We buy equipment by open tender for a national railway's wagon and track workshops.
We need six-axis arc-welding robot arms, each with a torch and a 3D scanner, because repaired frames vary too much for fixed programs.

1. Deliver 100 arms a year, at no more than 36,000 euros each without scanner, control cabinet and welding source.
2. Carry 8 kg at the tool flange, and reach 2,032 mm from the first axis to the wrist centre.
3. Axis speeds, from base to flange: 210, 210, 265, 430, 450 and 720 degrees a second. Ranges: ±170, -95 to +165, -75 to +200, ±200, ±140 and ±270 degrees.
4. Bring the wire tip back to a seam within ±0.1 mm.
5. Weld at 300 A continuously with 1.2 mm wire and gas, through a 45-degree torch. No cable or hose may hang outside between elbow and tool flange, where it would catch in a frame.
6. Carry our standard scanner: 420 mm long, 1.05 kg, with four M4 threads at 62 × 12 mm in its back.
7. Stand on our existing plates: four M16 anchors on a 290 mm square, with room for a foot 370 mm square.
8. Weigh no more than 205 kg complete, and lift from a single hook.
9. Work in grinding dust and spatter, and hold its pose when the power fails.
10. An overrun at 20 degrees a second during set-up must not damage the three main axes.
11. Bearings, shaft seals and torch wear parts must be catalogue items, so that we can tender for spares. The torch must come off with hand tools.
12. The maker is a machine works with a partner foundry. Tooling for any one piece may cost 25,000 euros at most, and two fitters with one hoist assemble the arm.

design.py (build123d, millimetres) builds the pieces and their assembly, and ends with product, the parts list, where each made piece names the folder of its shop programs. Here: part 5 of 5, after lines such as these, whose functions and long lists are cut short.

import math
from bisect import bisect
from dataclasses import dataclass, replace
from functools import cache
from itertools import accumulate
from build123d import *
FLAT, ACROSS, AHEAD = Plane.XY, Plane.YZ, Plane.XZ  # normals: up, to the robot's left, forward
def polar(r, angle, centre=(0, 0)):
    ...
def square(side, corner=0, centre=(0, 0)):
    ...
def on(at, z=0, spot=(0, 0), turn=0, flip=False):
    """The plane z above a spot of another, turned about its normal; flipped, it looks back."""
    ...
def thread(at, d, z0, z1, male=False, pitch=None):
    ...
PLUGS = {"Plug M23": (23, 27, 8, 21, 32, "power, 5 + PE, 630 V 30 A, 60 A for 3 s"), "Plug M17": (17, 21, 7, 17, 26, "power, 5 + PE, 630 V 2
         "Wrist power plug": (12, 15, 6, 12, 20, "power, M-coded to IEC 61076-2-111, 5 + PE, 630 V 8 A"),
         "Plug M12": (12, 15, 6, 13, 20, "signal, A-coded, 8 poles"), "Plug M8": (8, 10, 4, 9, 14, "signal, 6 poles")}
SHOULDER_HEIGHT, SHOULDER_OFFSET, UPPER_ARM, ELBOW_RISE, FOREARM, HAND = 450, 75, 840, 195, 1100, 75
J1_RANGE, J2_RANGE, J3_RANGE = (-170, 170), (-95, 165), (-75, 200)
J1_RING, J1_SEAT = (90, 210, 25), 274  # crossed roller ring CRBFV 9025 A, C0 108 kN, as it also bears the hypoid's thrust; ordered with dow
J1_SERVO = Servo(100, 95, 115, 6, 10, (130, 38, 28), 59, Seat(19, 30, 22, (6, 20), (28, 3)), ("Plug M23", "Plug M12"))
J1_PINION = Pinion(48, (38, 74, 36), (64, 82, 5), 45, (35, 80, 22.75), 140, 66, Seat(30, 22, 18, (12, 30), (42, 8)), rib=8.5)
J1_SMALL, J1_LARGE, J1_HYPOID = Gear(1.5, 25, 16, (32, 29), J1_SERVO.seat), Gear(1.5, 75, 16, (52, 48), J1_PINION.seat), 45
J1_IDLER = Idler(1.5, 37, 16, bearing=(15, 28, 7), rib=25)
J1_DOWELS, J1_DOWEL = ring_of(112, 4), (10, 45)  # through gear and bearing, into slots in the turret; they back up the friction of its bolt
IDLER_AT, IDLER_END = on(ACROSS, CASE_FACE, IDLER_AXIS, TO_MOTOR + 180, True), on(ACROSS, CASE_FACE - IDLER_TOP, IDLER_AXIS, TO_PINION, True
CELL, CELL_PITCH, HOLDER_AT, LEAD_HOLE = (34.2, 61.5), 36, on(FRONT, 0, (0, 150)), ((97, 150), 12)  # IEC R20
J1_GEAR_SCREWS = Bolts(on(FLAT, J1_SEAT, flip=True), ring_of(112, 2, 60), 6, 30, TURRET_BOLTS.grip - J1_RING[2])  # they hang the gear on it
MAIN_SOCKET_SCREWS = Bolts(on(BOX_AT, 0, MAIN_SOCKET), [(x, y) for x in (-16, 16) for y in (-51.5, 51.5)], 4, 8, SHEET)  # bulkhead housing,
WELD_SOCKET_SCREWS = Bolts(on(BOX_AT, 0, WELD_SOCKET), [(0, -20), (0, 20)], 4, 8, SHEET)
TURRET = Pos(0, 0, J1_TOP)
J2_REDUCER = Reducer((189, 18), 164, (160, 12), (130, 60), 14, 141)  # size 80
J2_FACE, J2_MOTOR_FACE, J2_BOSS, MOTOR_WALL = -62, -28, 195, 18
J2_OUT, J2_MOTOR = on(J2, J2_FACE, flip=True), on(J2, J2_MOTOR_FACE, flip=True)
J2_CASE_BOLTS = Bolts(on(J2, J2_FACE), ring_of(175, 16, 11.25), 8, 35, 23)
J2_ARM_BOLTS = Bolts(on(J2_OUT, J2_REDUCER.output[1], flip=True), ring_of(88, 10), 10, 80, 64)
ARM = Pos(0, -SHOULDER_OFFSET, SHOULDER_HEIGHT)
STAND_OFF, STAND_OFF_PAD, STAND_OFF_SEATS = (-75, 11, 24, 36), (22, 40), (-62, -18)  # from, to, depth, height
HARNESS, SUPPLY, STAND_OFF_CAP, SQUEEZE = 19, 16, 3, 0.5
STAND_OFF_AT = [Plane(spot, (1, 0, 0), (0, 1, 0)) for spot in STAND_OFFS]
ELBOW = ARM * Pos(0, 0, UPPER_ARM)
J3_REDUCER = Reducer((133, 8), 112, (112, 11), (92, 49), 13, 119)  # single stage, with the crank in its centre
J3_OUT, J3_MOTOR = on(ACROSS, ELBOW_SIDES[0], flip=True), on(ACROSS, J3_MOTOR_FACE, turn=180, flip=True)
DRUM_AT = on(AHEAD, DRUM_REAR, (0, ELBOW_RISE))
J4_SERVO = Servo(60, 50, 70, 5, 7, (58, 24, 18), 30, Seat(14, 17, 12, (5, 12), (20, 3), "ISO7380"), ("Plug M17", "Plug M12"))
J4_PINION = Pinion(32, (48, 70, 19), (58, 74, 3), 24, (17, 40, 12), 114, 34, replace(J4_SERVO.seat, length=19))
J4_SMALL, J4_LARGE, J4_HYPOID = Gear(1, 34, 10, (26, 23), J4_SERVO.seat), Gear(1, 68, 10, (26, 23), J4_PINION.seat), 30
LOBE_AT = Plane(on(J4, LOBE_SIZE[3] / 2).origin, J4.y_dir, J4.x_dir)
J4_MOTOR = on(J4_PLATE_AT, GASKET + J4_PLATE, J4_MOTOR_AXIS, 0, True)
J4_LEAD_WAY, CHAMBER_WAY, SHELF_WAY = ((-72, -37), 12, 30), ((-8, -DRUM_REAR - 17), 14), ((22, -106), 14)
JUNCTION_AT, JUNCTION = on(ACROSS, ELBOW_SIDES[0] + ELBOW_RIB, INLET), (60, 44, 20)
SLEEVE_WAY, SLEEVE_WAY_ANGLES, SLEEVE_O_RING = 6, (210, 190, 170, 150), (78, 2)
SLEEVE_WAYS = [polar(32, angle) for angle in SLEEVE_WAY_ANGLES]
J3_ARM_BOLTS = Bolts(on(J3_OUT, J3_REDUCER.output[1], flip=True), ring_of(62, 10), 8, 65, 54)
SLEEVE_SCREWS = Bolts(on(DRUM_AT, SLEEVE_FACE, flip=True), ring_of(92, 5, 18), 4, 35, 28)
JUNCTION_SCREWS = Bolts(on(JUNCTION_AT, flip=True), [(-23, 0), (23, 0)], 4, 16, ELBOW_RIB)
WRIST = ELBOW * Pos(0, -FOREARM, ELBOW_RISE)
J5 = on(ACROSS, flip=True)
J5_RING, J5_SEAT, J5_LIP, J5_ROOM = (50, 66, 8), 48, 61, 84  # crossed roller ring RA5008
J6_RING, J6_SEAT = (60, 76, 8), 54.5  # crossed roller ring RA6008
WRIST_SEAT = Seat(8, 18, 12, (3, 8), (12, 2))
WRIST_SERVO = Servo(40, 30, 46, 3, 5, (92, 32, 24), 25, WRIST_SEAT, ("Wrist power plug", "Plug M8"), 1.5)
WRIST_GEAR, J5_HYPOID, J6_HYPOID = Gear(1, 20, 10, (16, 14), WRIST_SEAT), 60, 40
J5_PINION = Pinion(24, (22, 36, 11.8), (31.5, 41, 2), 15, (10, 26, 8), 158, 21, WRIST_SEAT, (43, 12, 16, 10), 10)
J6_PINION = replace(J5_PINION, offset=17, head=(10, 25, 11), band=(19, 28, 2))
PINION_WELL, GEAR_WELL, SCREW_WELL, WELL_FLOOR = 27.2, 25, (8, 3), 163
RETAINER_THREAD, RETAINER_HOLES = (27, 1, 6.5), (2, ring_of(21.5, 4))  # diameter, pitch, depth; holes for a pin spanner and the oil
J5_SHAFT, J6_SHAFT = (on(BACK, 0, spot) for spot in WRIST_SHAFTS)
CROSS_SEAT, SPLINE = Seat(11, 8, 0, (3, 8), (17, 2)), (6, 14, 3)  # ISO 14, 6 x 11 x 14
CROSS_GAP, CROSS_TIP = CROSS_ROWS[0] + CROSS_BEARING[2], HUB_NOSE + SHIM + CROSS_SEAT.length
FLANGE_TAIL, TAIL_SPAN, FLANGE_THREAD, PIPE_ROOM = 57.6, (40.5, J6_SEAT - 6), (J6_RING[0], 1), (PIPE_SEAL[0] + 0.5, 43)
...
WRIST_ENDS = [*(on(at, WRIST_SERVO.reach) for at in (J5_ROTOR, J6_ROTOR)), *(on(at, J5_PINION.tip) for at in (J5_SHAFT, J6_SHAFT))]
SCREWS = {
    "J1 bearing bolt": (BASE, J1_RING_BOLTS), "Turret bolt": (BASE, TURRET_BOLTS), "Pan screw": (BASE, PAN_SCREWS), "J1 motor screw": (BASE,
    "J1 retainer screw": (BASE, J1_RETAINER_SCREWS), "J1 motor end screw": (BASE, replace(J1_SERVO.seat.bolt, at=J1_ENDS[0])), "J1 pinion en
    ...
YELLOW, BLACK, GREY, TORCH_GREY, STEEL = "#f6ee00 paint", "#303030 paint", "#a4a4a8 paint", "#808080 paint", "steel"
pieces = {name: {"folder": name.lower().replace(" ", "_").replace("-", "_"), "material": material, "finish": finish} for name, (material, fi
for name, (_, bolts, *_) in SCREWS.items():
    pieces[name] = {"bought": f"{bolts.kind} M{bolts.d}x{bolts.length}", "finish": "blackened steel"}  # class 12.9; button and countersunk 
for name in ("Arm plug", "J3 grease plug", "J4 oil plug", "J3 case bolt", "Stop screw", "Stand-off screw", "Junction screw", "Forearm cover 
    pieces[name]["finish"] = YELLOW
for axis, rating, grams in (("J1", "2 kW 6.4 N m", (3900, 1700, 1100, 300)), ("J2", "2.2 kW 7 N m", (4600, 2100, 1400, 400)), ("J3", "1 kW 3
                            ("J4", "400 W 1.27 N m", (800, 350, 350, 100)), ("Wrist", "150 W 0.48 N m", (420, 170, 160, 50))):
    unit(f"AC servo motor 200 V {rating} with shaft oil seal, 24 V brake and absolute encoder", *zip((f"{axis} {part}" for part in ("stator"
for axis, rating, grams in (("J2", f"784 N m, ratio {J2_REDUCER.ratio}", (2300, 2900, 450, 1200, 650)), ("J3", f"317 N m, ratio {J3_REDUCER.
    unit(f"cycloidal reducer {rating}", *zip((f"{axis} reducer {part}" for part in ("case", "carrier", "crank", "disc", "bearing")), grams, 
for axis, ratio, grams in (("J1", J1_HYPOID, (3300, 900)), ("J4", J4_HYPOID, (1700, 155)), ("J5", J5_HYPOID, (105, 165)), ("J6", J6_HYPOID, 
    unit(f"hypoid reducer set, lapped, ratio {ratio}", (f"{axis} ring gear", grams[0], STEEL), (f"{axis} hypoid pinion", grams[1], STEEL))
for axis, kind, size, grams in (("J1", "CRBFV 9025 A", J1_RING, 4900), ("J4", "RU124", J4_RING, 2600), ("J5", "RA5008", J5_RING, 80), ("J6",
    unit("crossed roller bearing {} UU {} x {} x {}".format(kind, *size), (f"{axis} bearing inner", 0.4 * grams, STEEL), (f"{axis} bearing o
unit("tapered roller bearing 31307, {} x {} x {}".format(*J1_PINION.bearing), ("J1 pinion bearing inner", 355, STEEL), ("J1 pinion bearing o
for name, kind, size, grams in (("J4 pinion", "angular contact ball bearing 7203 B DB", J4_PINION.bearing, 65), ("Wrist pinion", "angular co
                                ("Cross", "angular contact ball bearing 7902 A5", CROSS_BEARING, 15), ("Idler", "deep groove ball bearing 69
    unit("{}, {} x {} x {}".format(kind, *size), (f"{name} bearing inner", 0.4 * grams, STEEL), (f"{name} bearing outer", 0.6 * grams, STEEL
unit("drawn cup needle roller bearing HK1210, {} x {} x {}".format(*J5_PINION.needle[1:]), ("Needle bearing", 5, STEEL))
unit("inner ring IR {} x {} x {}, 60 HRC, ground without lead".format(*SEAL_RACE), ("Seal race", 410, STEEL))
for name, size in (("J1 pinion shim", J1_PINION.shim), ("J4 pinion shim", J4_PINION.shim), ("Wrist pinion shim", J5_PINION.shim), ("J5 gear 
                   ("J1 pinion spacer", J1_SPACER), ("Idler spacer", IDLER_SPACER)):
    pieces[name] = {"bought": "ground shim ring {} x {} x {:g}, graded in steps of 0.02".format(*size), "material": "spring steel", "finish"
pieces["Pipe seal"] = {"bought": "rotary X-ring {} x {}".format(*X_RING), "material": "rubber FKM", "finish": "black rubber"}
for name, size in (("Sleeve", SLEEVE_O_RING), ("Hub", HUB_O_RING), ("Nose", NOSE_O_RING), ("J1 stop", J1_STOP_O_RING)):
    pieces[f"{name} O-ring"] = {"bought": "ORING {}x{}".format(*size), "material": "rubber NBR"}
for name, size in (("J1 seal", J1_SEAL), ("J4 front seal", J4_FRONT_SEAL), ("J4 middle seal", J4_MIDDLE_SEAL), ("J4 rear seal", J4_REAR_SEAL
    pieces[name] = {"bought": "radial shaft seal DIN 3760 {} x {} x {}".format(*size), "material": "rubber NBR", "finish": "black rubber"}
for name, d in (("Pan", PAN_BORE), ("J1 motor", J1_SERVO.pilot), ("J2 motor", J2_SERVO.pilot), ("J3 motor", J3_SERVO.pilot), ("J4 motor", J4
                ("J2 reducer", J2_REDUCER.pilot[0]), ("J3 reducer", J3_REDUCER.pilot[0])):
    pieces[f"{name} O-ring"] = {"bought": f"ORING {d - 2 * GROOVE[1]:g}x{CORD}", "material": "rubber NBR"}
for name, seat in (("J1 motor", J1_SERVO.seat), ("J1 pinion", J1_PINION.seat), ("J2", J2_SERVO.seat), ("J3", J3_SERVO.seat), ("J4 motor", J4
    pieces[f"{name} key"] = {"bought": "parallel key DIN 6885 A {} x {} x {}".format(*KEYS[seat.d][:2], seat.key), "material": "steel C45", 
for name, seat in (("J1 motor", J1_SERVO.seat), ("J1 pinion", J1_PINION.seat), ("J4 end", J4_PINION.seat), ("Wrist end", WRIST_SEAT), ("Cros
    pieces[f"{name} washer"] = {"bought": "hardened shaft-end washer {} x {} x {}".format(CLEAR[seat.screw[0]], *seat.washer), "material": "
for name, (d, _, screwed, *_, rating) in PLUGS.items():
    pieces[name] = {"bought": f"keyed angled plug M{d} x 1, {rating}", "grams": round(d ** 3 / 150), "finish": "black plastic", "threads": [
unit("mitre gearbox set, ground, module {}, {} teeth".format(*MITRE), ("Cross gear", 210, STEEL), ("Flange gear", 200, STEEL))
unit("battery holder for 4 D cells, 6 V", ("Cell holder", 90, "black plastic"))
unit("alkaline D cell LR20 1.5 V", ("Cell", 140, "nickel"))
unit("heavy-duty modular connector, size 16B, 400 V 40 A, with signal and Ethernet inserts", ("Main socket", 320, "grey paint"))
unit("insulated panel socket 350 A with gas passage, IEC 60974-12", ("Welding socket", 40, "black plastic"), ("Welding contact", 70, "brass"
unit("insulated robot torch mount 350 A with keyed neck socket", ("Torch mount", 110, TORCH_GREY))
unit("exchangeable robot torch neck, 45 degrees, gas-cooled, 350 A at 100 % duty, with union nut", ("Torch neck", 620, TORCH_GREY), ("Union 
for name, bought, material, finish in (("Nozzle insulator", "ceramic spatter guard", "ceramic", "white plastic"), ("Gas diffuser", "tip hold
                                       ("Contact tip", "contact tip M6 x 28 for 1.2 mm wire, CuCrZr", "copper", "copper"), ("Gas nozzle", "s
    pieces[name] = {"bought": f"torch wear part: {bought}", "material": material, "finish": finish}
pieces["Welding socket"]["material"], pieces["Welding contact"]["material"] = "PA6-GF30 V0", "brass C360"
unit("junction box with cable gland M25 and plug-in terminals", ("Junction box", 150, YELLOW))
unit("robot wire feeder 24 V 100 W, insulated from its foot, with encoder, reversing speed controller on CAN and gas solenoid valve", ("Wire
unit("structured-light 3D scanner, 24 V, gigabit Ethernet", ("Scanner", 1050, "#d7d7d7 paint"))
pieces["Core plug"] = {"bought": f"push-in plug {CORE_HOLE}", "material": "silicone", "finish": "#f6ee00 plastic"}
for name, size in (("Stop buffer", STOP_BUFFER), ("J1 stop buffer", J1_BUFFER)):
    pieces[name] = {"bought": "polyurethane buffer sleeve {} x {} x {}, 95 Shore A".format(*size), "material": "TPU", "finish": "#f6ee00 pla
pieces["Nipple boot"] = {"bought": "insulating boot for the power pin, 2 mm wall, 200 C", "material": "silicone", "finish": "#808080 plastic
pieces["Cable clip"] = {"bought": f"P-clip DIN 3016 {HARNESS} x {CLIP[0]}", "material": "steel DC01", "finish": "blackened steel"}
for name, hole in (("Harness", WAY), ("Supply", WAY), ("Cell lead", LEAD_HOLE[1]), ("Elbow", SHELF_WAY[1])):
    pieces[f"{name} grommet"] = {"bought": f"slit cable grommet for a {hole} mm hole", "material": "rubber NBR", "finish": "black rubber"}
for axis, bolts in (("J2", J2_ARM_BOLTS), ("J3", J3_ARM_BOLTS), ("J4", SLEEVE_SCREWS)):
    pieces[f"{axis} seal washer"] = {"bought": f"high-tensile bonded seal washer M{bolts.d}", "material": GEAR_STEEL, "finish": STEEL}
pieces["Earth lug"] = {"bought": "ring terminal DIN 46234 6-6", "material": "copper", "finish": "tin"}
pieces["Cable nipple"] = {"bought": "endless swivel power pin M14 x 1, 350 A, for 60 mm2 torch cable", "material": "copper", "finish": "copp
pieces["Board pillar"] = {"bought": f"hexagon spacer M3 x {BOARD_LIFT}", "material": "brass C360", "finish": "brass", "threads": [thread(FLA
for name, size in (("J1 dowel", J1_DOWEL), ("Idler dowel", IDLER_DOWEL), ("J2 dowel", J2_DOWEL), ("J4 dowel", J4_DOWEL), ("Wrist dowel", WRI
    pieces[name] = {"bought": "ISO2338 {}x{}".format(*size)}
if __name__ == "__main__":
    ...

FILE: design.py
    THREADS = {"J2 reducer case": J2_CASE_BOLTS.seen_from(J2_OUT).threads(), "J4 ring gear": SLEEVE_SCREWS.seen_from(DRUM_AT).threads(),
               "Main socket": replace(MAIN_SOCKET_SCREWS, at=FLAT).threads(), "Welding socket": replace(WELD_SOCKET_SCREWS, at=FLAT).threads(),
               "Junction box": JUNCTION_SCREWS.seen_from(JUNCTION_AT).threads(), "Scanner": SCANNER_SCREWS.seen_from(SCANNER_AT).threads(),
               "J1 bearing inner": J1_GEAR_SCREWS.seen_from(on(FLAT, J1_SEAT)).threads(),
               "Flange": [thread(FLAT, FLANGE_THREAD[0], TAIL_SPAN[1], FLANGE_RELIEF[1], True, FLANGE_THREAD[1])], "Flange nut": [thread(FLAT, FLANGE_THREAD[0], FLANGE_NUT[0][1], J6_SEAT, pitch=FLANGE_THREAD[1])],
               "Wrist case": [thread(at, RETAINER_THREAD[0], WELL_FLOOR, WELL_FLOOR - RETAINER_THREAD[2], pitch=RETAINER_THREAD[1]) for at in (J5_SHAFT, J6_SHAFT)],
               "Pinion retainer": [thread(FLAT, RETAINER_THREAD[0], 0, WELL_FLOOR - J5_PINION.face, True, RETAINER_THREAD[1])],
               "Torch mount": [thread(FLAT, MOUNT_THREAD[0], MOUNT_SPAN[0], -5, True, MOUNT_THREAD[1]), thread(FLAT, UNION_THREAD[0], MOUNT_SPAN[1], 8, True, UNION_THREAD[1]),
                               thread(on(FLAT, MOUNT_SPAN[0]), NIPPLE_THREAD[0], 0, NIPPLE[0] + 2, pitch=NIPPLE_THREAD[1])],
               "Torch nut": [thread(FLAT, MOUNT_THREAD[0], 0, TORCH_NUT[1], pitch=MOUNT_THREAD[1])], "Union nut": [thread(FLAT, UNION_THREAD[0], UNION_NUT[0][1], UNION_NUT[-1][1], pitch=UNION_THREAD[1])],
               "Torch neck": [thread(NECK_TIP, NECK_THREAD[0], 0, -NECK_THREAD[1]), thread(NECK_TIP, NOZZLE_THREAD[0], 0, NOZZLE[0][1], True, NOZZLE_THREAD[1])],
               "Gas nozzle": [thread(FLAT, NOZZLE_THREAD[0], NOZZLE[0][1], NOZZLE[-1][1], pitch=NOZZLE_THREAD[1])],
               "Gas diffuser": [thread(FLAT, NECK_THREAD[0], DIFFUSER[0][1], INSULATOR[2], True), thread(FLAT, TIP_THREAD[0], TIP_SEAT, DIFFUSER[-1][1])], "Contact tip": [thread(FLAT, TIP_THREAD[0], -TIP_THREAD[1], 0, True)]}
    for name, seat, tip in (("J1 rotor", J1_SERVO.seat, J1_SERVO.reach), ("J4 rotor", J4_SERVO.seat, J4_SERVO.reach), ("Wrist rotor", WRIST_SEAT, WRIST_SERVO.reach), ("Cross gear", CROSS_SEAT, CROSS_TIP),
                            *((f"J{k} hypoid pinion", pinion.seat, pinion.tip) for k, pinion in ((1, J1_PINION), (4, J4_PINION), (5, J5_PINION), (6, J6_PINION)))):
        THREADS[name] = replace(seat.bolt, at=on(FLAT, tip)).threads()
    for axis, (*_, servo, _) in zip(("J1", "J2", "J3", "J4", "Wrist"), MOTORS):
        for k, part in enumerate(("brake", "encoder")):
            d, _, screwed, *_ = PLUGS[servo.plugs[k]]
            THREADS[f"{axis} {part}"] = [thread(servo.socket(k), d, 0, screwed, True, 1)]
    for name, threads in THREADS.items():
        pieces[name]["threads"] = threads

    COUNT = {**{name: sum(len(bolts.spots) for bolts in sets) for name, (_, *sets) in SCREWS.items()}, "Cell": 4, "Board pillar": 4, "Wrist pinion bearing outer": 4, "Gear pin": len(GEAR_PIN_AT), "J1 dowel": len(J1_DOWELS), "Tool dowel": 3,
             "J2 seal washer": len(J2_ARM_BOLTS.spots), "J3 seal washer": len(J3_ARM_BOLTS.spots), "J4 seal washer": len(SLEEVE_SCREWS.spots),
             **dict.fromkeys(("J1 pinion bearing inner", "J1 pinion bearing outer", "J4 pinion bearing inner", "J4 pinion bearing outer", "Cross bearing inner", "Cross bearing outer", "J2 reducer disc", "J2 reducer bearing", "J3 reducer disc",
                              "J3 reducer bearing", "Core plug", "Elbow grommet", "Stand-off", "Stop", "Wrist dowel", "Wrist stator", "Wrist brake", "Wrist encoder", "Wrist motor O-ring", "Tool cheek",
                              "Stand-off cap", "Stop buffer", "J2 dowel", "J4 dowel", "Plate dowel", "Needle bearing", "Cross shim", "Wrist power plug", "Plug M8",
                              "Idler bearing inner", "Idler bearing outer", "Idler dowel", "Pinion retainer"), 2)}

    def copies(names):
        """The copies in a list of names; a name without a number stands for all of that piece."""
        return [copy for name in names.split(", ") for copy in ([f"{name}-{k + 1}" for k in range(COUNT.get(name, 1))] if name in pieces else [name])]

    def fit(names, side=None, travel=300):
        return {"put": copies(names), **({"from": side, "travel": travel} if side is not None else {})}

    def each(names, side, travel=300):
        return [fit(name, side, travel) for name in names.split(", ")]

    def drive(name):
        link, bolts, *_ = SCREWS[name]
        return fit(name, way(link, bolts.at), bolts.length + 20)

    def aside(name, steps, side, travel=300):
        return [{"group": name, "steps": steps}, fit(f"@{name}", side, travel)]

    def keyed(link, end, key, rest):
        """A key goes in from the side; gear, washer and screw follow along the shaft."""
        at = Plane(link * end.location)
        return [fit(key, at.x_dir, 10), *(each(rest, at.z_dir, 50) if rest else [])]

    def servo_parts(axis, k=1):
        return fit(", ".join(f"{axis} {part}-{k}" for part in ("stator", "rotor", "brake", "encoder")))

    def reducer_parts(axis):
        return fit(", ".join(f"{axis} reducer {part}" for part in ("case", "carrier", "crank", "disc", "bearing")))

    def pinion_set(link, end, pinion, family, k, key):
        """A hypoid pinion takes its shim, bearings and key on the bench."""
        side, row = way(link, end), lambda i: f"{family} pinion bearing inner-{i}, {family} pinion bearing outer-{i}"
        return aside(f"{pinion} set", [fit(pinion), fit(f"{family} pinion shim-{k}", side), fit(row(2 * k - 1), side), fit(row(2 * k), side), *keyed(link, end, key, "")], side)

    def cable(d, *runs, finish="black rubber"):
        """A cable through the corners of runs (body, link, points), each corner bent at five diameters, or as wide as its legs allow."""
        path = [(body, (link * Pos(*point)).position) for body, link, *points in runs for point in points]
        legs = [b[1] - a[1] for a, b in zip(path, path[1:])]
        needs = [0, *(math.tan(math.radians(a.get_angle(b)) / 2) for a, b in zip(legs, legs[1:])), 0]
        through = [[*path[0], legs[0].normalized()]]
        for k, (body, corner) in enumerate(path[1:-1], 1):
            radius = min(5 * d, *(0.98 * legs[i].length / (needs[i] + needs[i + 1] + 1e-9) for i in (k - 1, k)))
            for side, leg in ((-1, legs[k - 1]), (1, legs[k]))[needs[k] < 0.01:]:
                through.append([body, corner + leg.normalized() * side * radius * needs[k], leg.normalized()])
        return {"d": d, "finish": finish, "through": [*through, [*path[-1], legs[-1].normalized()]]}

    def plug(body, axis, k, run):
        """The last straight of a lead, into a motor's plug."""
        name, place = PLUG_AT[axis - 1][k]
        height, barrel = PLUGS[name][3:5]
        return body, place, (barrel + run, 0, height), (barrel, 0, height)

    def held(k, seat):
        """A cable's run through a stand-off."""
        return "upper arm", ARM * STAND_OFF_AT[k].location, *((STAND_OFF_SEATS[seat], along, STAND_OFF[2] + (SQUEEZE - (HARNESS, SUPPLY)[seat]) / 2) for along in (48, -48))

    def hinge(name, base, moves, link, at, span=None):
        plane = Plane(link * at.location)
        return {"name": name, "type": "hinge", "on": base, "moves": moves, "at": plane.origin, "axis": plane.z_dir, **({"range": span} if span else {})}

    def geared(follows, driver, ratio, between, bought=False):
        return {"follows": follows, "drive": driver, "ratio": ratio, "between": copies(between), **({"unit": True} if bought else {})}

    UP, DOWN, LEFT, RIGHT, FORE, AFT = (0, 0, 1), (0, 0, -1), (1, 0, 0), (-1, 0, 0), (0, -1, 0), (0, 1, 0)
    OUT, SLEEVED = way(ELBOW, LOBE_AT), "#f6ee00 plastic"
    LOBE_LINK, DRUM_LINK = ELBOW * LOBE_AT.location, ELBOW * DRUM_AT.location
    SPIRALS = [[(*polar(74 - 1.8 * i, 245 - (965 - end) * i / 22), 5 + 4 * k) for i in range(1, 22)] for k, end in enumerate(SLEEVE_WAY_ANGLES)]  # two slack turns for J4

    product = {
        "name": "Six-axis scan-guided arc welding robot",
        "yearly": 100,
        "pieces": pieces,
        "bodies": {
            "base": copies("Base"),
            "J1 pinion": copies("J1 hypoid pinion, J1 pinion bearing inner, J1 pinion shim, J1 pinion spacer, J1 driven gear, J1 pinion key, J1 pinion washer, J1 pinion end screw"),
            "J1 idler": copies("J1 idler, Idler bearing outer"),
            "J1 rotor": copies("J1 rotor, J1 motor gear, J1 motor key, J1 motor washer, J1 motor end screw"),
            "turret": copies("Turret, J1 ring gear, J1 gear shim, J1 dowel, J1 gear screw, J1 bearing inner, J1 seal, Turret bolt, J2 reducer case, J2 reducer bearing, J2 reducer O-ring, J2 case bolt, Blanking screw, J2 grease plug, Harness grommet, Supply grommet, J2 stator, J2 brake, J2 encoder, "
                             "J2 motor O-ring, J2 motor screw, Plug M23-2, Plug M12-2, Shoulder cover, Shoulder cover screw, Cable tray, Tray screw, Cable clip, Clip screw, Outlet plate, Outlet screw"),
            "J2 rotor": copies("J2 rotor, J2 key, J2 reducer crank"),
            "upper arm": copies("Upper arm, J2 reducer carrier, J2 reducer disc, J2 arm bolt, J3 reducer carrier, J3 reducer disc, J3 arm bolt, J2 seal washer, J3 seal washer, Core plug, Arm plug, "
                                "J2 dowel, Stand-off, Stand-off cap, Stand-off screw, Stop, Stop buffer, Stop screw"),
            "elbow": copies("Elbow housing, J3 reducer case, J3 reducer bearing, J3 reducer O-ring, J3 case bolt, J3 stator, J3 brake, J3 encoder, J3 motor O-ring, J3 motor screw, Plug M17-1, Plug M12-3, "
                            "J3 motor cover, J3 cover screw, J4 bearing outer, J4 bearing bolt, J4 front seal, J4 middle seal, J4 rear seal, J4 pinion bearing outer, J4 retainer, J4 retainer screw, "
                            "J4 motor plate, J4 plate screw, J4 stator, J4 brake, J4 encoder, J4 motor O-ring, J4 motor screw, Plug M17-2, Plug M12-4, J4 motor cover, J4 cover screw, Rear cover, "
                            "Rear cover screw, J4 gasket, J4 dowel, J3 grease plug, J4 oil plug, Elbow grommet, Junction box, Junction screw, Wire feeder, Feeder screw, Cable hood, Hood screw"),
            "J3 rotor": copies("J3 rotor, J3 key, J3 reducer crank"),
            "J4 pinion": copies("J4 hypoid pinion, J4 pinion bearing inner, J4 pinion shim, J4 driven gear, J4 pinion key, J4 end washer-2, J4 end screw-2"),
            "J4 rotor": copies("J4 rotor, J4 motor gear, J4 motor key, J4 end washer-1, J4 end screw-1"),
            "forearm": copies("Forearm, J4 bearing inner, J4 ring gear, Forearm bolt, J4 sleeve, Sleeve screw, Guide pipe, Forearm cover, Forearm cover screw, Wrist case, Wrist dowel, Wrist bolt, Wrist oil screw, "
                              "Wrist pinion bearing outer, Pinion retainer, Wrist motor plate, Wrist plate screw, Wrist stator, Wrist brake, Wrist encoder, Wrist motor O-ring, Wrist motor screw, Plug M8, "
                              "J5 bearing outer, J5 retainer, J5 retainer screw, Wrist motor gasket, Wrist cover gasket, Wrist cover, Wrist cover screw, "
                              "Seal race, J4 gear shim, Sleeve O-ring, J4 seal washer, Needle bearing, Plate dowel, Wrist power plug, J5 seal"),
            **{f"J{4 + k} rotor": copies(f"Wrist rotor-{k}, Wrist gear-{k}, Wrist key-{k}, Wrist end washer-{k}, Wrist end screw-{k}") for k in (1, 2)},
            **{f"J{4 + k} pinion": copies(f"J{4 + k} hypoid pinion, Wrist pinion bearing inner-{2 * k - 1}, Wrist pinion bearing inner-{2 * k}, Wrist pinion shim-{k}, Wrist gear-{k + 2}, Wrist key-{k + 2}, "
                                          f"Wrist end washer-{k + 2}, Wrist end screw-{k + 2}") for k in (1, 2)},
            "head": copies("Wrist head, J5 hub, Hub screw, J5 bearing inner, J5 ring gear, J5 gear screw, Cross bearing outer, J6 bearing outer, Nose cap, Nose screw, J5 gear shim, Hub O-ring, Head pipe, J6 seal, Nose O-ring"),
            "cross shaft": copies("Cross gear, Cross bearing inner, Cross shim, Cross spacer, J6 ring gear, Cross washer, Wrist end screw-5"),
            "flange": copies("Flange, Flange gear, Flange nut, Gear pin, Pipe seal, Wrist ring, J6 bearing inner, Tool post, Tool dowel, Post screw, Tool plate, Tool plate screw, Tool cheek, Cheek screw, Scanner beam, Beam screw, Scanner, "
                             "Scanner screw, Torch mount, Torch nut, Cable nipple, Nipple boot, Torch neck, Union nut, Nozzle insulator, Gas diffuser, Contact tip, Gas nozzle")},
        # Screws, the pinion retainers and the flange nut are set with thread locker, and the bolted faces of the ring gears' stacks with flange sealant.
        # The glue of round seats is a retaining compound, which also seals them; that of the foam gaskets is their own backing.
        "joins": [[copy, f"{host}-1", how] for names, host, how in (
            ("Cable pipe", "Oil pan", "glue"), ("Cell", "Cell holder", "snap"), ("Idler dowel, Cell lead grommet", "Base", "press"), ("J1 dowel", "J1 ring gear", "press"),
            ("J1 pinion bearing outer", "J1 retainer", "press"), ("Idler bearing outer", "J1 idler", "press"), ("Panel gasket, Box gasket, Hatch gasket, Floor gasket", "Base", "glue"), ("Nipple boot", "Cable nipple", "press"),
            ("J1 seal", "Turret", "press"), ("Harness grommet, Supply grommet", "Outlet plate", "press"), ("Core plug", "Upper arm", "press"), ("J2 dowel", "J2 reducer carrier", "press"),
            ("J4 front seal, J4 middle seal, Elbow grommet, J4 pinion bearing outer, J4 dowel", "Elbow housing", "press"), ("J4 rear seal", "Rear cover", "press"), ("Guide pipe", "J4 sleeve", "glue"),
            ("Wrist dowel, Seal race", "Forearm", "press"), ("J5 seal, Needle bearing, Plate dowel", "Wrist case", "press"), ("Cross bearing outer", "J5 hub", "press"), ("Head pipe", "Wrist head", "press"),
            ("J6 seal", "Nose cap", "press"), ("Wrist ring, Gear pin, Tool dowel-1, Tool dowel-2", "Flange", "press"), ("Flange gear", "Flange", "glue"), ("Tool dowel-3", "Tool post", "press")) for copy in copies(names)],
        # The controller's safety-rated axis limits brake each axis before the end of its range, and cut its speed towards it. Buffered stops at both ends of J1, J2 and J3 take an overrun at up to 25 degrees a second, as in setting up; they are not sized for working speed.
        # The controller keeps the links apart: J2 stays over -80 while J1 is between -20 and 95, and under 160 while J1 is between -70 and -10.
        "joints": [
            hinge("J1", "base", "turret", TURRET, FLAT, J1_RANGE),
            hinge("J2", "turret", "upper arm", ARM, on(ACROSS, J2_FACE), J2_RANGE),
            hinge("J3", "upper arm", "elbow", ELBOW, J3_OUT, J3_RANGE),
            hinge("J4", "elbow", "forearm", LIMB, FLAT, [-200, 200]),
            hinge("J5", "forearm", "head", WRIST, on(J5, J5_SEAT), [-140, 140]),  # the bare wrist's range; with bracket and scanner on, the controller's tool limit is 105 each way
            hinge("J6", "head", "flange", WRIST, on(AHEAD, J6_SEAT), [-270, 270]),
            hinge("J1 pinion", "base", "J1 pinion", BASE, J1_ENDS[1]),
            hinge("J1 idler", "base", "J1 idler", BASE, IDLER_END),
            hinge("J4 pinion", "elbow", "J4 pinion", ELBOW, J4_ENDS[1]),
            *(hinge(f"J{k} pinion", "forearm", f"J{k} pinion", WRIST, WRIST_ENDS[k - 3]) for k in (5, 6)),
            hinge("cross shaft", "head", "cross shaft", WRIST, on(J5, J5_SEAT)),
            *(hinge(f"J{k + 1} rotor", base, f"J{k + 1} rotor", *MOTORS[k][:2]) for k, base in enumerate(("base", "turret", "elbow", "elbow", "forearm", "forearm")))],
        "couples": [
            geared("J1 pinion", "J1", -J1_HYPOID, "J1 hypoid pinion, J1 ring gear", True),
            geared("J1 idler", "J1 pinion", -J1_LARGE.teeth / J1_IDLER.teeth, "J1 idler, J1 driven gear"),
            geared("J1 rotor", "J1 idler", -J1_IDLER.teeth / J1_SMALL.teeth, "J1 motor gear, J1 idler"),
            geared("J2 rotor", "J2", J2_REDUCER.ratio, "J2 reducer crank, J2 reducer carrier", True),
            geared("J3 rotor", "J3", J3_REDUCER.ratio, "J3 reducer crank, J3 reducer carrier", True),
            geared("J4 pinion", "J4", -J4_HYPOID, "J4 hypoid pinion, J4 ring gear", True),
            geared("J4 rotor", "J4 pinion", J4_LARGE.teeth / J4_SMALL.teeth, "J4 motor gear, J4 driven gear"),
            geared("J5 pinion", "J5", J5_HYPOID, "J5 hypoid pinion, J5 ring gear", True),
            geared("J5 rotor", "J5 pinion", 1, "Wrist gear-1, Wrist gear-3"),
            geared("cross shaft", "J6", -1, "Cross gear, Flange gear"),
            geared("J6 pinion", "cross shaft", J6_HYPOID, "J6 hypoid pinion, J6 ring gear", True),  # it also turns with J5, as the ring gear rides on the head
            geared("J6 rotor", "J6 pinion", 1, "Wrist gear-2, Wrist gear-4")],
        # Motor torque x ratio x efficiency (0.85 cycloidal, 0.7 to 0.75 hypoid), and no more than the reducer bears; the amplifiers limit the peaks.
        "drives": [{"joint": joint, "by": [f"{motor} stator-{k}", f"{motor} rotor-{k}"], "rated": rated, "peak": peak, "speed": speed, "brake": True, **({"with": "J5"} if joint == "J6" else {})}
                   for joint, motor, k, rated, peak, speed in (("J1", "J1", 1, 640, 1900, 210), ("J2", "J2", 1, 784, 1960, 210), ("J3", "J3", 1, 317, 612, 265),
                                                               ("J4", "J4", 1, 55, 165, 430), ("J5", "Wrist", 1, 20, 50, 450), ("J6", "Wrist", 2, 13, 26, 720))],
        "tools": [{"on": "Flange-1", "at": TOOL.position, "payload_kg": 8}],

        # Rails, all from the cabinets through the two sockets of the connector box:
        #   200 V three-phase from six amplifiers, peak 36, 40, 20, 9, 5 and 5 A for a second, a third of that for good: J1 and J2 on leads of their own and M23 plugs,
        #     J3 and J4 (M17 plugs) and J5 and J6 (M12 power plugs) in the harness, whose cores get their own sleeves at the junction box
        #   24 V, 3 A from the brake outputs, two cores in each power lead; the two-channel stop circuit cuts the amplifiers and this rail
        #   5 V, 1.5 A and serial data for the six encoders, by way of the encoder board, which adds 6 V from the four cells
        #   24 V, 6 A and a CAN pair from the welding source, in the harness, for the feeder: its own controller starts, reverses and regulates the motor by its encoder, and opens its gas valve; the stop circuit cuts this rail and the arc
        #   24 V, 2 A on a fuse of its own, and Ethernet, in the harness, for the scanner
        #   welding current to 300 A on 60 mm2, and gas, insulated from the frame all the way: welding contact, supply hose, feeder, torch cable, swivel pin, mount, neck, diffuser, contact tip; the return is the work lead
        #   the wire comes from the cell's drum in an overhead conduit, bent at R 300 or more, straight into the coupling on the feeder's back; drum and conduit are left out with the cabinets
        #   protective earth: from the main socket to a screw of its own on the base, and by a core of each power lead to the motor on each link
        "cables": [
            cable(10, ("base", BASE, (-20, 153, 58), (-20, 115, 58), (46, 80, 16)), plug("base", 1, 0, 45)),  # J1 power and brake
            cable(6, ("base", BASE, (66, 144, 80), (66, 100, 70), (79, 50, 45)), plug("base", 1, 1, 42)),  # J1 encoder
            cable(6, ("base", BASE, (-8, 153, 122), (-8, 118, 122), (66, 118, 128), (66, 144, 128))),  # encoder supply and data, socket to board
            cable(3, ("base", BASE, (75, -138, 150), *((LEAD_HOLE[0][0], y, LEAD_HOLE[0][1]) for y in (-138, 60)), (80, 100, 104), (80, 144, 104))),  # cells to board, two cores
            cable(4, ("base", BASE, (-20, 153, 124), (-20, 125.6, 124), (-20, 125.6, 156)), finish="#7fb800 plastic"),  # earth
            cable(10, ("base", BASE, (-14, 153, 108), (-14, 110, 108), (27, 50, 126), (21, 2, 126), (21, 2, 200)), ("turret", BASE, (21, 2, 340)), plug("turret", 2, 0, 41)),  # J2 power and brake
            cable(6, ("base", BASE, (66, 144, 96), (66, 110, 96), (66, -12, 138), (6, -12, 138), (6, -12, 200)), ("turret", BASE, (6, -12, 365)), plug("turret", 2, 1, 78)),  # J2 encoder
            cable(6, ("base", BASE, (66, 144, 112), (66, 118, 112), (0, 118, 112), (-6, 153, 98))),  # J3 to J6 encoders, board to harness
            cable(HARNESS, ("base", BASE, (-24, 153, 88), (-24, 120, 88), (-14, 10, 88), (-14, 10, 200)),
                  ("turret", BASE, (-14, 10, 330), (0, 10, 400), (0, 144, 400), (-97, 144, 319.5), (-97, -76, 319.5), (-222, -70, 322)),  # it crosses under the hub, where the arm never sweeps
                  ("upper arm", BASE, (-212, 62, 530)), held(0, 0), ("upper arm", BASE, (-184, 124, 900)), held(1, 0), ("upper arm", BASE, (-190, 10, 1268), (-188, -190, 1304)),
                  ("elbow", BASE, (-120, -262, 1312), (-53, -267, 1352))),  # harness: J3 to J6, feeder and scanner
            cable(SUPPLY, ("base", BASE, (25, 155, 96), (25, 120, 96), (8, 18, 80), (8, 18, 200)),
                  ("turret", BASE, (8, 18, 335), (32, 24, 400), (32, 140, 400), (180, 235, 375), (105, 345, 400), (-5, 275, 435)),
                  ("upper arm", BASE, (-148, 115, 505)), held(0, 1), ("upper arm", BASE, (-138, 146, 900)), held(1, 1), ("upper arm", BASE, (-100, 55, 1255)),
                  ("elbow", BASE, (105, 70, 1270), (60, 25, 1410), (40, -84, 1410))),  # welding supply, with a loop each for J2 and J3
            cable(7, ("elbow", ELBOW, (-25, -162, 50), (-25, -135, 50), (5, -66, 10), (45, -66, 10)), plug("elbow", 3, 0, 8), finish=SLEEVED),  # J3 power and brake
            cable(5, ("elbow", ELBOW, (-20, -162, 45), (-20, -140, 45), (15, -64, 3), (66, -64, 3)), plug("elbow", 3, 1, 10), finish=SLEEVED),  # J3 encoder
            *(cable(5, ("elbow", ELBOW, (-15, -172, 76 - 7 * k), (0, -172, 76 - 7 * k), (18, -153, 92 - 5 * k)), ("elbow", LOBE_LINK, (*spot, 86), (*spot, 166 + 14 * k), (-10, -40, 178 + 20 * k)), plug("elbow", 4, k, 20 + 6 * k), finish=SLEEVED)
              for k, spot in enumerate(polar(2.6, angle, J4_LEAD_WAY[0]) for angle in (-75, 105))),  # J4 power and brake, J4 encoder
            *(cable(4, ("elbow", ELBOW, (-15, y - 16, 62 - 1.3 * (x + 8)), (x, y, 70 - 1.3 * (x + 8)), (x, y, 122)), ("elbow", DRUM_LINK, *SPIRALS[k][:8]),
                    ("forearm", DRUM_LINK, *SPIRALS[k][8:], (*hole, 5 + 2 * k), (*hole, 160)), ("forearm", LIMB, (hole[0] - 6, 1.3 * hole[1], 440)), plug("forearm", 6 - k // 2, k % 2, 40 - 28 * (k % 2)), finish=SLEEVED)
              for k, (hole, (x, y, _)) in enumerate(zip(SLEEVE_WAYS, square(4.1, 0, CHAMBER_WAY[0])[::-1]))),  # the flat cable of J5 and J6, drawn as its four leads
            cable(5, ("elbow", ELBOW, (-15, -200, 46), (30, -190, 40), (24.6, -106, 35), (24.6, -106, 110), (24.6, -81, 110))),  # feeder
            cable(5, ("elbow", ELBOW, (-15, -190, 46), (19.4, -180, 40), (19.4, -106, 35), (19.4, -106, 150), (16, -104, ELBOW_RISE), (16, -300, ELBOW_RISE)), ("forearm", WRIST, (16, 150, 0)), ("head", WRIST, (SCANNER_WAY[0][0], -30, SCANNER_WAY[0][1])),
                  ("flange", TOOL, (*SCANNER_WAY[0], 0), (*SCANNER_WAY[0], POST_THICK + 16), (56, 65, 90), (56, 65, 135))),  # scanner
            cable(SUPPLY, ("elbow", ELBOW, (0, -89, ELBOW_RISE), (0, -300, ELBOW_RISE)), ("forearm", WRIST, (0, 150, 0)), ("head", WRIST, (0, -30, TORCH_AXIS[1])), ("flange", TOOL, (*TORCH_AXIS, POST_THICK + MOUNT_SPAN[0] - NIPPLE[1])), finish="#c0c0c0 plastic"),  # torch cable
            cable(3, ("flange", TOOL * TORCH_AT.location, (0, 0, MOUNT_SPAN[0] - NIPPLE[1]), (0, 0, TORCH_CORNER)), ("flange", TOOL * TIP_AT.location, (0, 0, 11)), finish=STEEL)],  # wire liner, up to the contact tip; the gas flows round it
        "order": [
            fit("Base"),
            *aside("J1 bearing", [fit("J1 ring gear"), *each("J1 dowel, J1 gear shim", UP), fit("J1 bearing inner, J1 bearing outer", UP), drive("J1 gear screw")], UP), drive("J1 bearing bolt"),
            *aside("J1 stop", [fit("J1 stop"), fit("J1 stop buffer", FORE)], AFT), *aside("stop cap", [fit("J1 stop cap"), fit("J1 stop O-ring", FORE)], AFT), drive("J1 stop screw"),
            *aside("turret", [fit("Turret"), fit("J1 seal", DOWN)], UP), drive("Turret bolt"),
            *aside("J1 pinion set", [fit("J1 retainer"), fit("J1 pinion bearing inner-1, J1 pinion bearing outer-1", LEFT), *each("J1 pinion shim, J1 hypoid pinion", LEFT), fit("J1 pinion spacer", RIGHT),
                                     fit("J1 pinion bearing inner-2, J1 pinion bearing outer-2", RIGHT), *keyed(BASE, J1_ENDS[1], "J1 pinion key", "")], RIGHT), drive("J1 retainer screw"),
            *each("Idler dowel, Idler post", RIGHT), drive("Idler screw"),
            *aside("idler", [fit("J1 idler"), fit("Idler bearing inner-1, Idler bearing outer-1", LEFT), fit("Idler spacer", RIGHT), fit("Idler bearing inner-2, Idler bearing outer-2", RIGHT)], RIGHT),
            *each("Idler washer, Idler end screw", RIGHT),
            *each("J1 driven gear, J1 pinion washer, J1 pinion end screw", RIGHT),
            *aside("oil pan", [fit("Oil pan"), fit("Cable pipe", UP), fit("Pan O-ring", UP)], DOWN, 400), drive("Pan screw"),
            *aside("J1 motor", [servo_parts("J1"), fit("J1 motor O-ring", RIGHT), *keyed(BASE, J1_ENDS[0], "J1 motor key", "J1 motor gear, J1 motor washer, J1 motor end screw")], LEFT, 400),
            drive("J1 motor screw"), fit("Plug M23-1, Plug M12-1", AFT, 20),
            *each("Gear cover gasket, Gear cover", RIGHT), drive("Gear cover bolt"), drive("Gear cover screw"), drive("Gear cover plug"), fit("J1 oil plug-1, J1 oil plug-2", LEFT, 30), fit("J1 oil plug-3", RIGHT, 30),
            *each("Hatch gasket, Motor hatch", LEFT), drive("Hatch screw"), *each("Floor gasket, Floor plate", DOWN), drive("Floor screw"),
            fit("Cable tray", RIGHT), drive("Tray screw"), fit("Cable clip", RIGHT), drive("Clip screw"), fit("Outlet plate", AFT), drive("Outlet screw"),
            *aside("J2 reducer", [reducer_parts("J2"), fit("J2 dowel", RIGHT), fit("J2 reducer O-ring", LEFT)], RIGHT), drive("J2 case bolt"), drive("Blanking screw"), drive("J2 grease plug"), fit("Harness grommet, Supply grommet", AFT, 40),
            *aside("upper arm", [fit("Upper arm"), fit("Core plug", LEFT), drive("Arm plug"), *each("Stop buffer, Stop", LEFT), drive("Stop screw"),
                                 *each("Stand-off, Stand-off cap", AFT), drive("Stand-off screw")], RIGHT), fit("J2 seal washer", LEFT), drive("J2 arm bolt"),
            *aside("J2 motor", [servo_parts("J2"), fit("J2 motor O-ring", RIGHT), *keyed(TURRET, J2_MOTOR, "J2 key", "")], LEFT), drive("J2 motor screw"), fit("Plug M23-2, Plug M12-2", AFT),
            *aside("elbow", [fit("Elbow housing"), fit("J4 bearing inner, J4 bearing outer", AFT), drive("J4 bearing bolt"), fit("J4 front seal", FORE),
                             *aside("J3 reducer", [reducer_parts("J3"), fit("J3 reducer O-ring", LEFT)], RIGHT), drive("J3 case bolt"),
                             {"put": copies("Junction box"), "path": [[30, 0, 0], [0, 0, -200]]}, drive("Junction screw"),
                             *(fit(f"J3 grease plug-{k}, J4 oil plug-{k}, Elbow grommet-{k}", side, 20) for k, side in ((1, UP), (2, DOWN)))], LEFT), fit("J3 seal washer", LEFT), drive("J3 arm bolt"),
            *aside("J3 motor", [servo_parts("J3"), fit("J3 motor O-ring", RIGHT), *keyed(ELBOW, J3_OUT, "J3 key", "")], LEFT), drive("J3 motor screw"), fit("Plug M17-1, Plug M12-3", FORE, 20),
            *aside("J4 gear", [fit("J4 ring gear"), fit("J4 gear shim", FORE), fit("Sleeve O-ring", AFT)], AFT), *aside("forearm", [fit("Forearm"), fit("Seal race", AFT)], FORE), drive("Forearm bolt"),
            *pinion_set(ELBOW, J4_ENDS[1], "J4 hypoid pinion", "J4", 1, "J4 pinion key"), fit("J4 retainer", OUT), drive("J4 retainer screw"),
            *each("J4 driven gear, J4 end washer-2, J4 end screw-2, J4 dowel, J4 gasket, J4 motor plate", OUT), drive("J4 plate screw"),
            *aside("J4 motor", [servo_parts("J4"), fit("J4 motor O-ring", -OUT), *keyed(ELBOW, J4_ENDS[0], "J4 motor key", "J4 motor gear, J4 end washer-1, J4 end screw-1")], OUT),
            drive("J4 motor screw"), *each("Plug M17-2, Plug M12-4", J4_MOTOR.x_dir, 20),
            fit("J4 middle seal", AFT), *aside("guide pipe", [fit("J4 sleeve"), fit("Guide pipe", FORE)], AFT, 900), fit("J4 seal washer", AFT), drive("Sleeve screw"),
            *aside("rear cover", [fit("Rear cover"), fit("J4 rear seal", AFT)], AFT), drive("Rear cover screw"),
            fit("Wrist dowel", FORE),
            *aside("wrist", [
                fit("Wrist case"), *each("Needle bearing, Plate dowel", AFT), fit("J5 seal", LEFT), fit("J5 bearing inner, J5 bearing outer", RIGHT), fit("J5 retainer", RIGHT), drive("J5 retainer screw"),
                *aside("head", [
                    fit("Wrist head"), fit("Head pipe", FORE),
                    *aside("hub", [fit("J5 hub"), fit("Cross bearing inner-1, Cross bearing outer-1", LEFT), *each("Cross shim-1, Cross gear, Hub O-ring", LEFT),
                                   fit("Cross spacer", RIGHT), fit("Cross bearing inner-2, Cross bearing outer-2", RIGHT)], RIGHT),
                    drive("Hub screw"),
                    *aside("flange", [fit("Flange"), fit("Wrist ring", FORE), fit("Tool dowel-1, Tool dowel-2", FORE), fit("J6 bearing inner, J6 bearing outer", AFT), fit("Flange nut", AFT),
                                      *aside("flange gear", [fit("Flange gear"), fit("Pipe seal", FORE)], AFT),
                                      *(fit(f"Gear pin-{k + 1}", way(AHEAD.location, at)) for k, at in enumerate(GEAR_PIN_AT))], FORE),
                    *aside("nose cap", [fit("Nose cap"), fit("J6 seal", FORE), fit("Nose O-ring", AFT)], FORE), drive("Nose screw")], LEFT),
                *each("J5 gear shim, J5 ring gear", RIGHT), drive("J5 gear screw"), *each("Cross shim-2, J6 ring gear, Cross washer, Wrist end screw-5", RIGHT),
                *(step for k in (1, 2) for step in pinion_set(WRIST, WRIST_ENDS[k + 1], f"J{4 + k} hypoid pinion", "Wrist", k, f"Wrist key-{k + 2}")),
                fit("Pinion retainer", AFT),
                *(step for k in (3, 4) for step in each(f"Wrist gear-{k}, Wrist end washer-{k}, Wrist end screw-{k}", AFT)), *each("Wrist motor gasket, Wrist motor plate", AFT), drive("Wrist plate screw"),
                *(step for k in (1, 2) for step in aside(f"J{4 + k} motor", [servo_parts("Wrist", k), fit(f"Wrist motor O-ring-{k}", FORE),
                                                                            *keyed(WRIST, WRIST_ENDS[k - 1], f"Wrist key-{k}", f"Wrist gear-{k}, Wrist end washer-{k}, Wrist end screw-{k}")], AFT)),
                drive("Wrist motor screw"), *each("Wrist cover gasket, Wrist cover", RIGHT), drive("Wrist cover screw"), fit("Wrist oil screw-1", UP), fit("Wrist oil screw-2", DOWN)], FORE),
            drive("Wrist bolt"), fit("Wrist power plug, Plug M8", RIGHT),
            fit("Earth lug", AFT), drive("Earth screw"), fit("Cell lead grommet", FORE), fit("Cell holder", FORE), drive("Holder screw"), fit("Cell", FORE), *each("Panel gasket, Front panel", FORE), drive("Panel screw"), fit("Box gasket", AFT),
            *aside("connector box", [fit("Connector box"), fit("Main socket", AFT), fit("Welding socket, Welding contact", AFT), drive("Socket screw"), fit("Board pillar", FORE), drive("Pillar screw"), fit("Encoder board", FORE), drive("Board screw")], AFT),
            drive("Box screw"),
            fit("Shoulder cover", LEFT), drive("Shoulder cover screw"), fit("J3 motor cover", LEFT), drive("J3 cover screw"), fit("J4 motor cover", OUT), drive("J4 cover screw"),
            fit("Forearm cover", RIGHT), drive("Forearm cover screw"), fit("Wire feeder", UP), drive("Feeder screw"), fit("Cable hood", UP), drive("Hood screw"),
            *aside("tool", [
                fit("Tool post"), fit("Tool dowel-3", FORE), fit("Torch mount", FORE), *each("Torch nut, Cable nipple, Nipple boot", AFT),
                *aside("tool plate", [fit("Tool plate"), fit("Tool cheek", UP), drive("Cheek screw")], DOWN), drive("Tool plate screw")], FORE), drive("Post screw"),
            fit("Torch neck, Union nut", FORE), *each("Nozzle insulator, Gas diffuser, Contact tip, Gas nozzle", way(TOOL, TIP_AT)),
            *aside("scanner", [fit("Scanner"), fit("Scanner beam", AFT), drive("Scanner screw")], FORE), drive("Beam screw")],
        "show": [{"move": {"J1": -35, "J2": 15, "J3": -15, "J4": 0, "J5": -55, "J6": 0}, "seconds": 1.2},
                 {"move": {"J1": -25, "J2": 42, "J3": -22, "J4": -50, "J5": -45, "J6": 140}, "seconds": 1.2},
                 {"move": {"J1": 25, "J2": 42, "J3": -22, "J4": 50, "J5": -45, "J6": -140}, "seconds": 2.6, "steady": True},
                 {"move": dict.fromkeys(("J1", "J2", "J3", "J4", "J5", "J6"), 0), "seconds": 1.3}],
        "stands": False,
        "mounted": ["Base-1"],
        "spec": {"grams": 185000, "volts": 200,  # 180 kg of arm, and an estimated 5 kg of feeder, torch, bracket and scanner
                 "flows": [{"of": "shielding gas", "bar": 0.5, "bore": 1.5, "in": (TOOL * on(TORCH_AT, MOUNT_SPAN[0] - NIPPLE[1] + 2).location).position,
                            "out": (TOOL * on(TIP_AT, NOZZLE[3][1] - 2, (5, 0)).location).position}],
                 "loads": [{"on": "Flange-1", "newtons": 240, "way": DOWN}, {"on": "Gas nozzle-1", "newtons": 150, "way": LEFT}]},  # the payload at 3 g, and a knock on the torch
    }
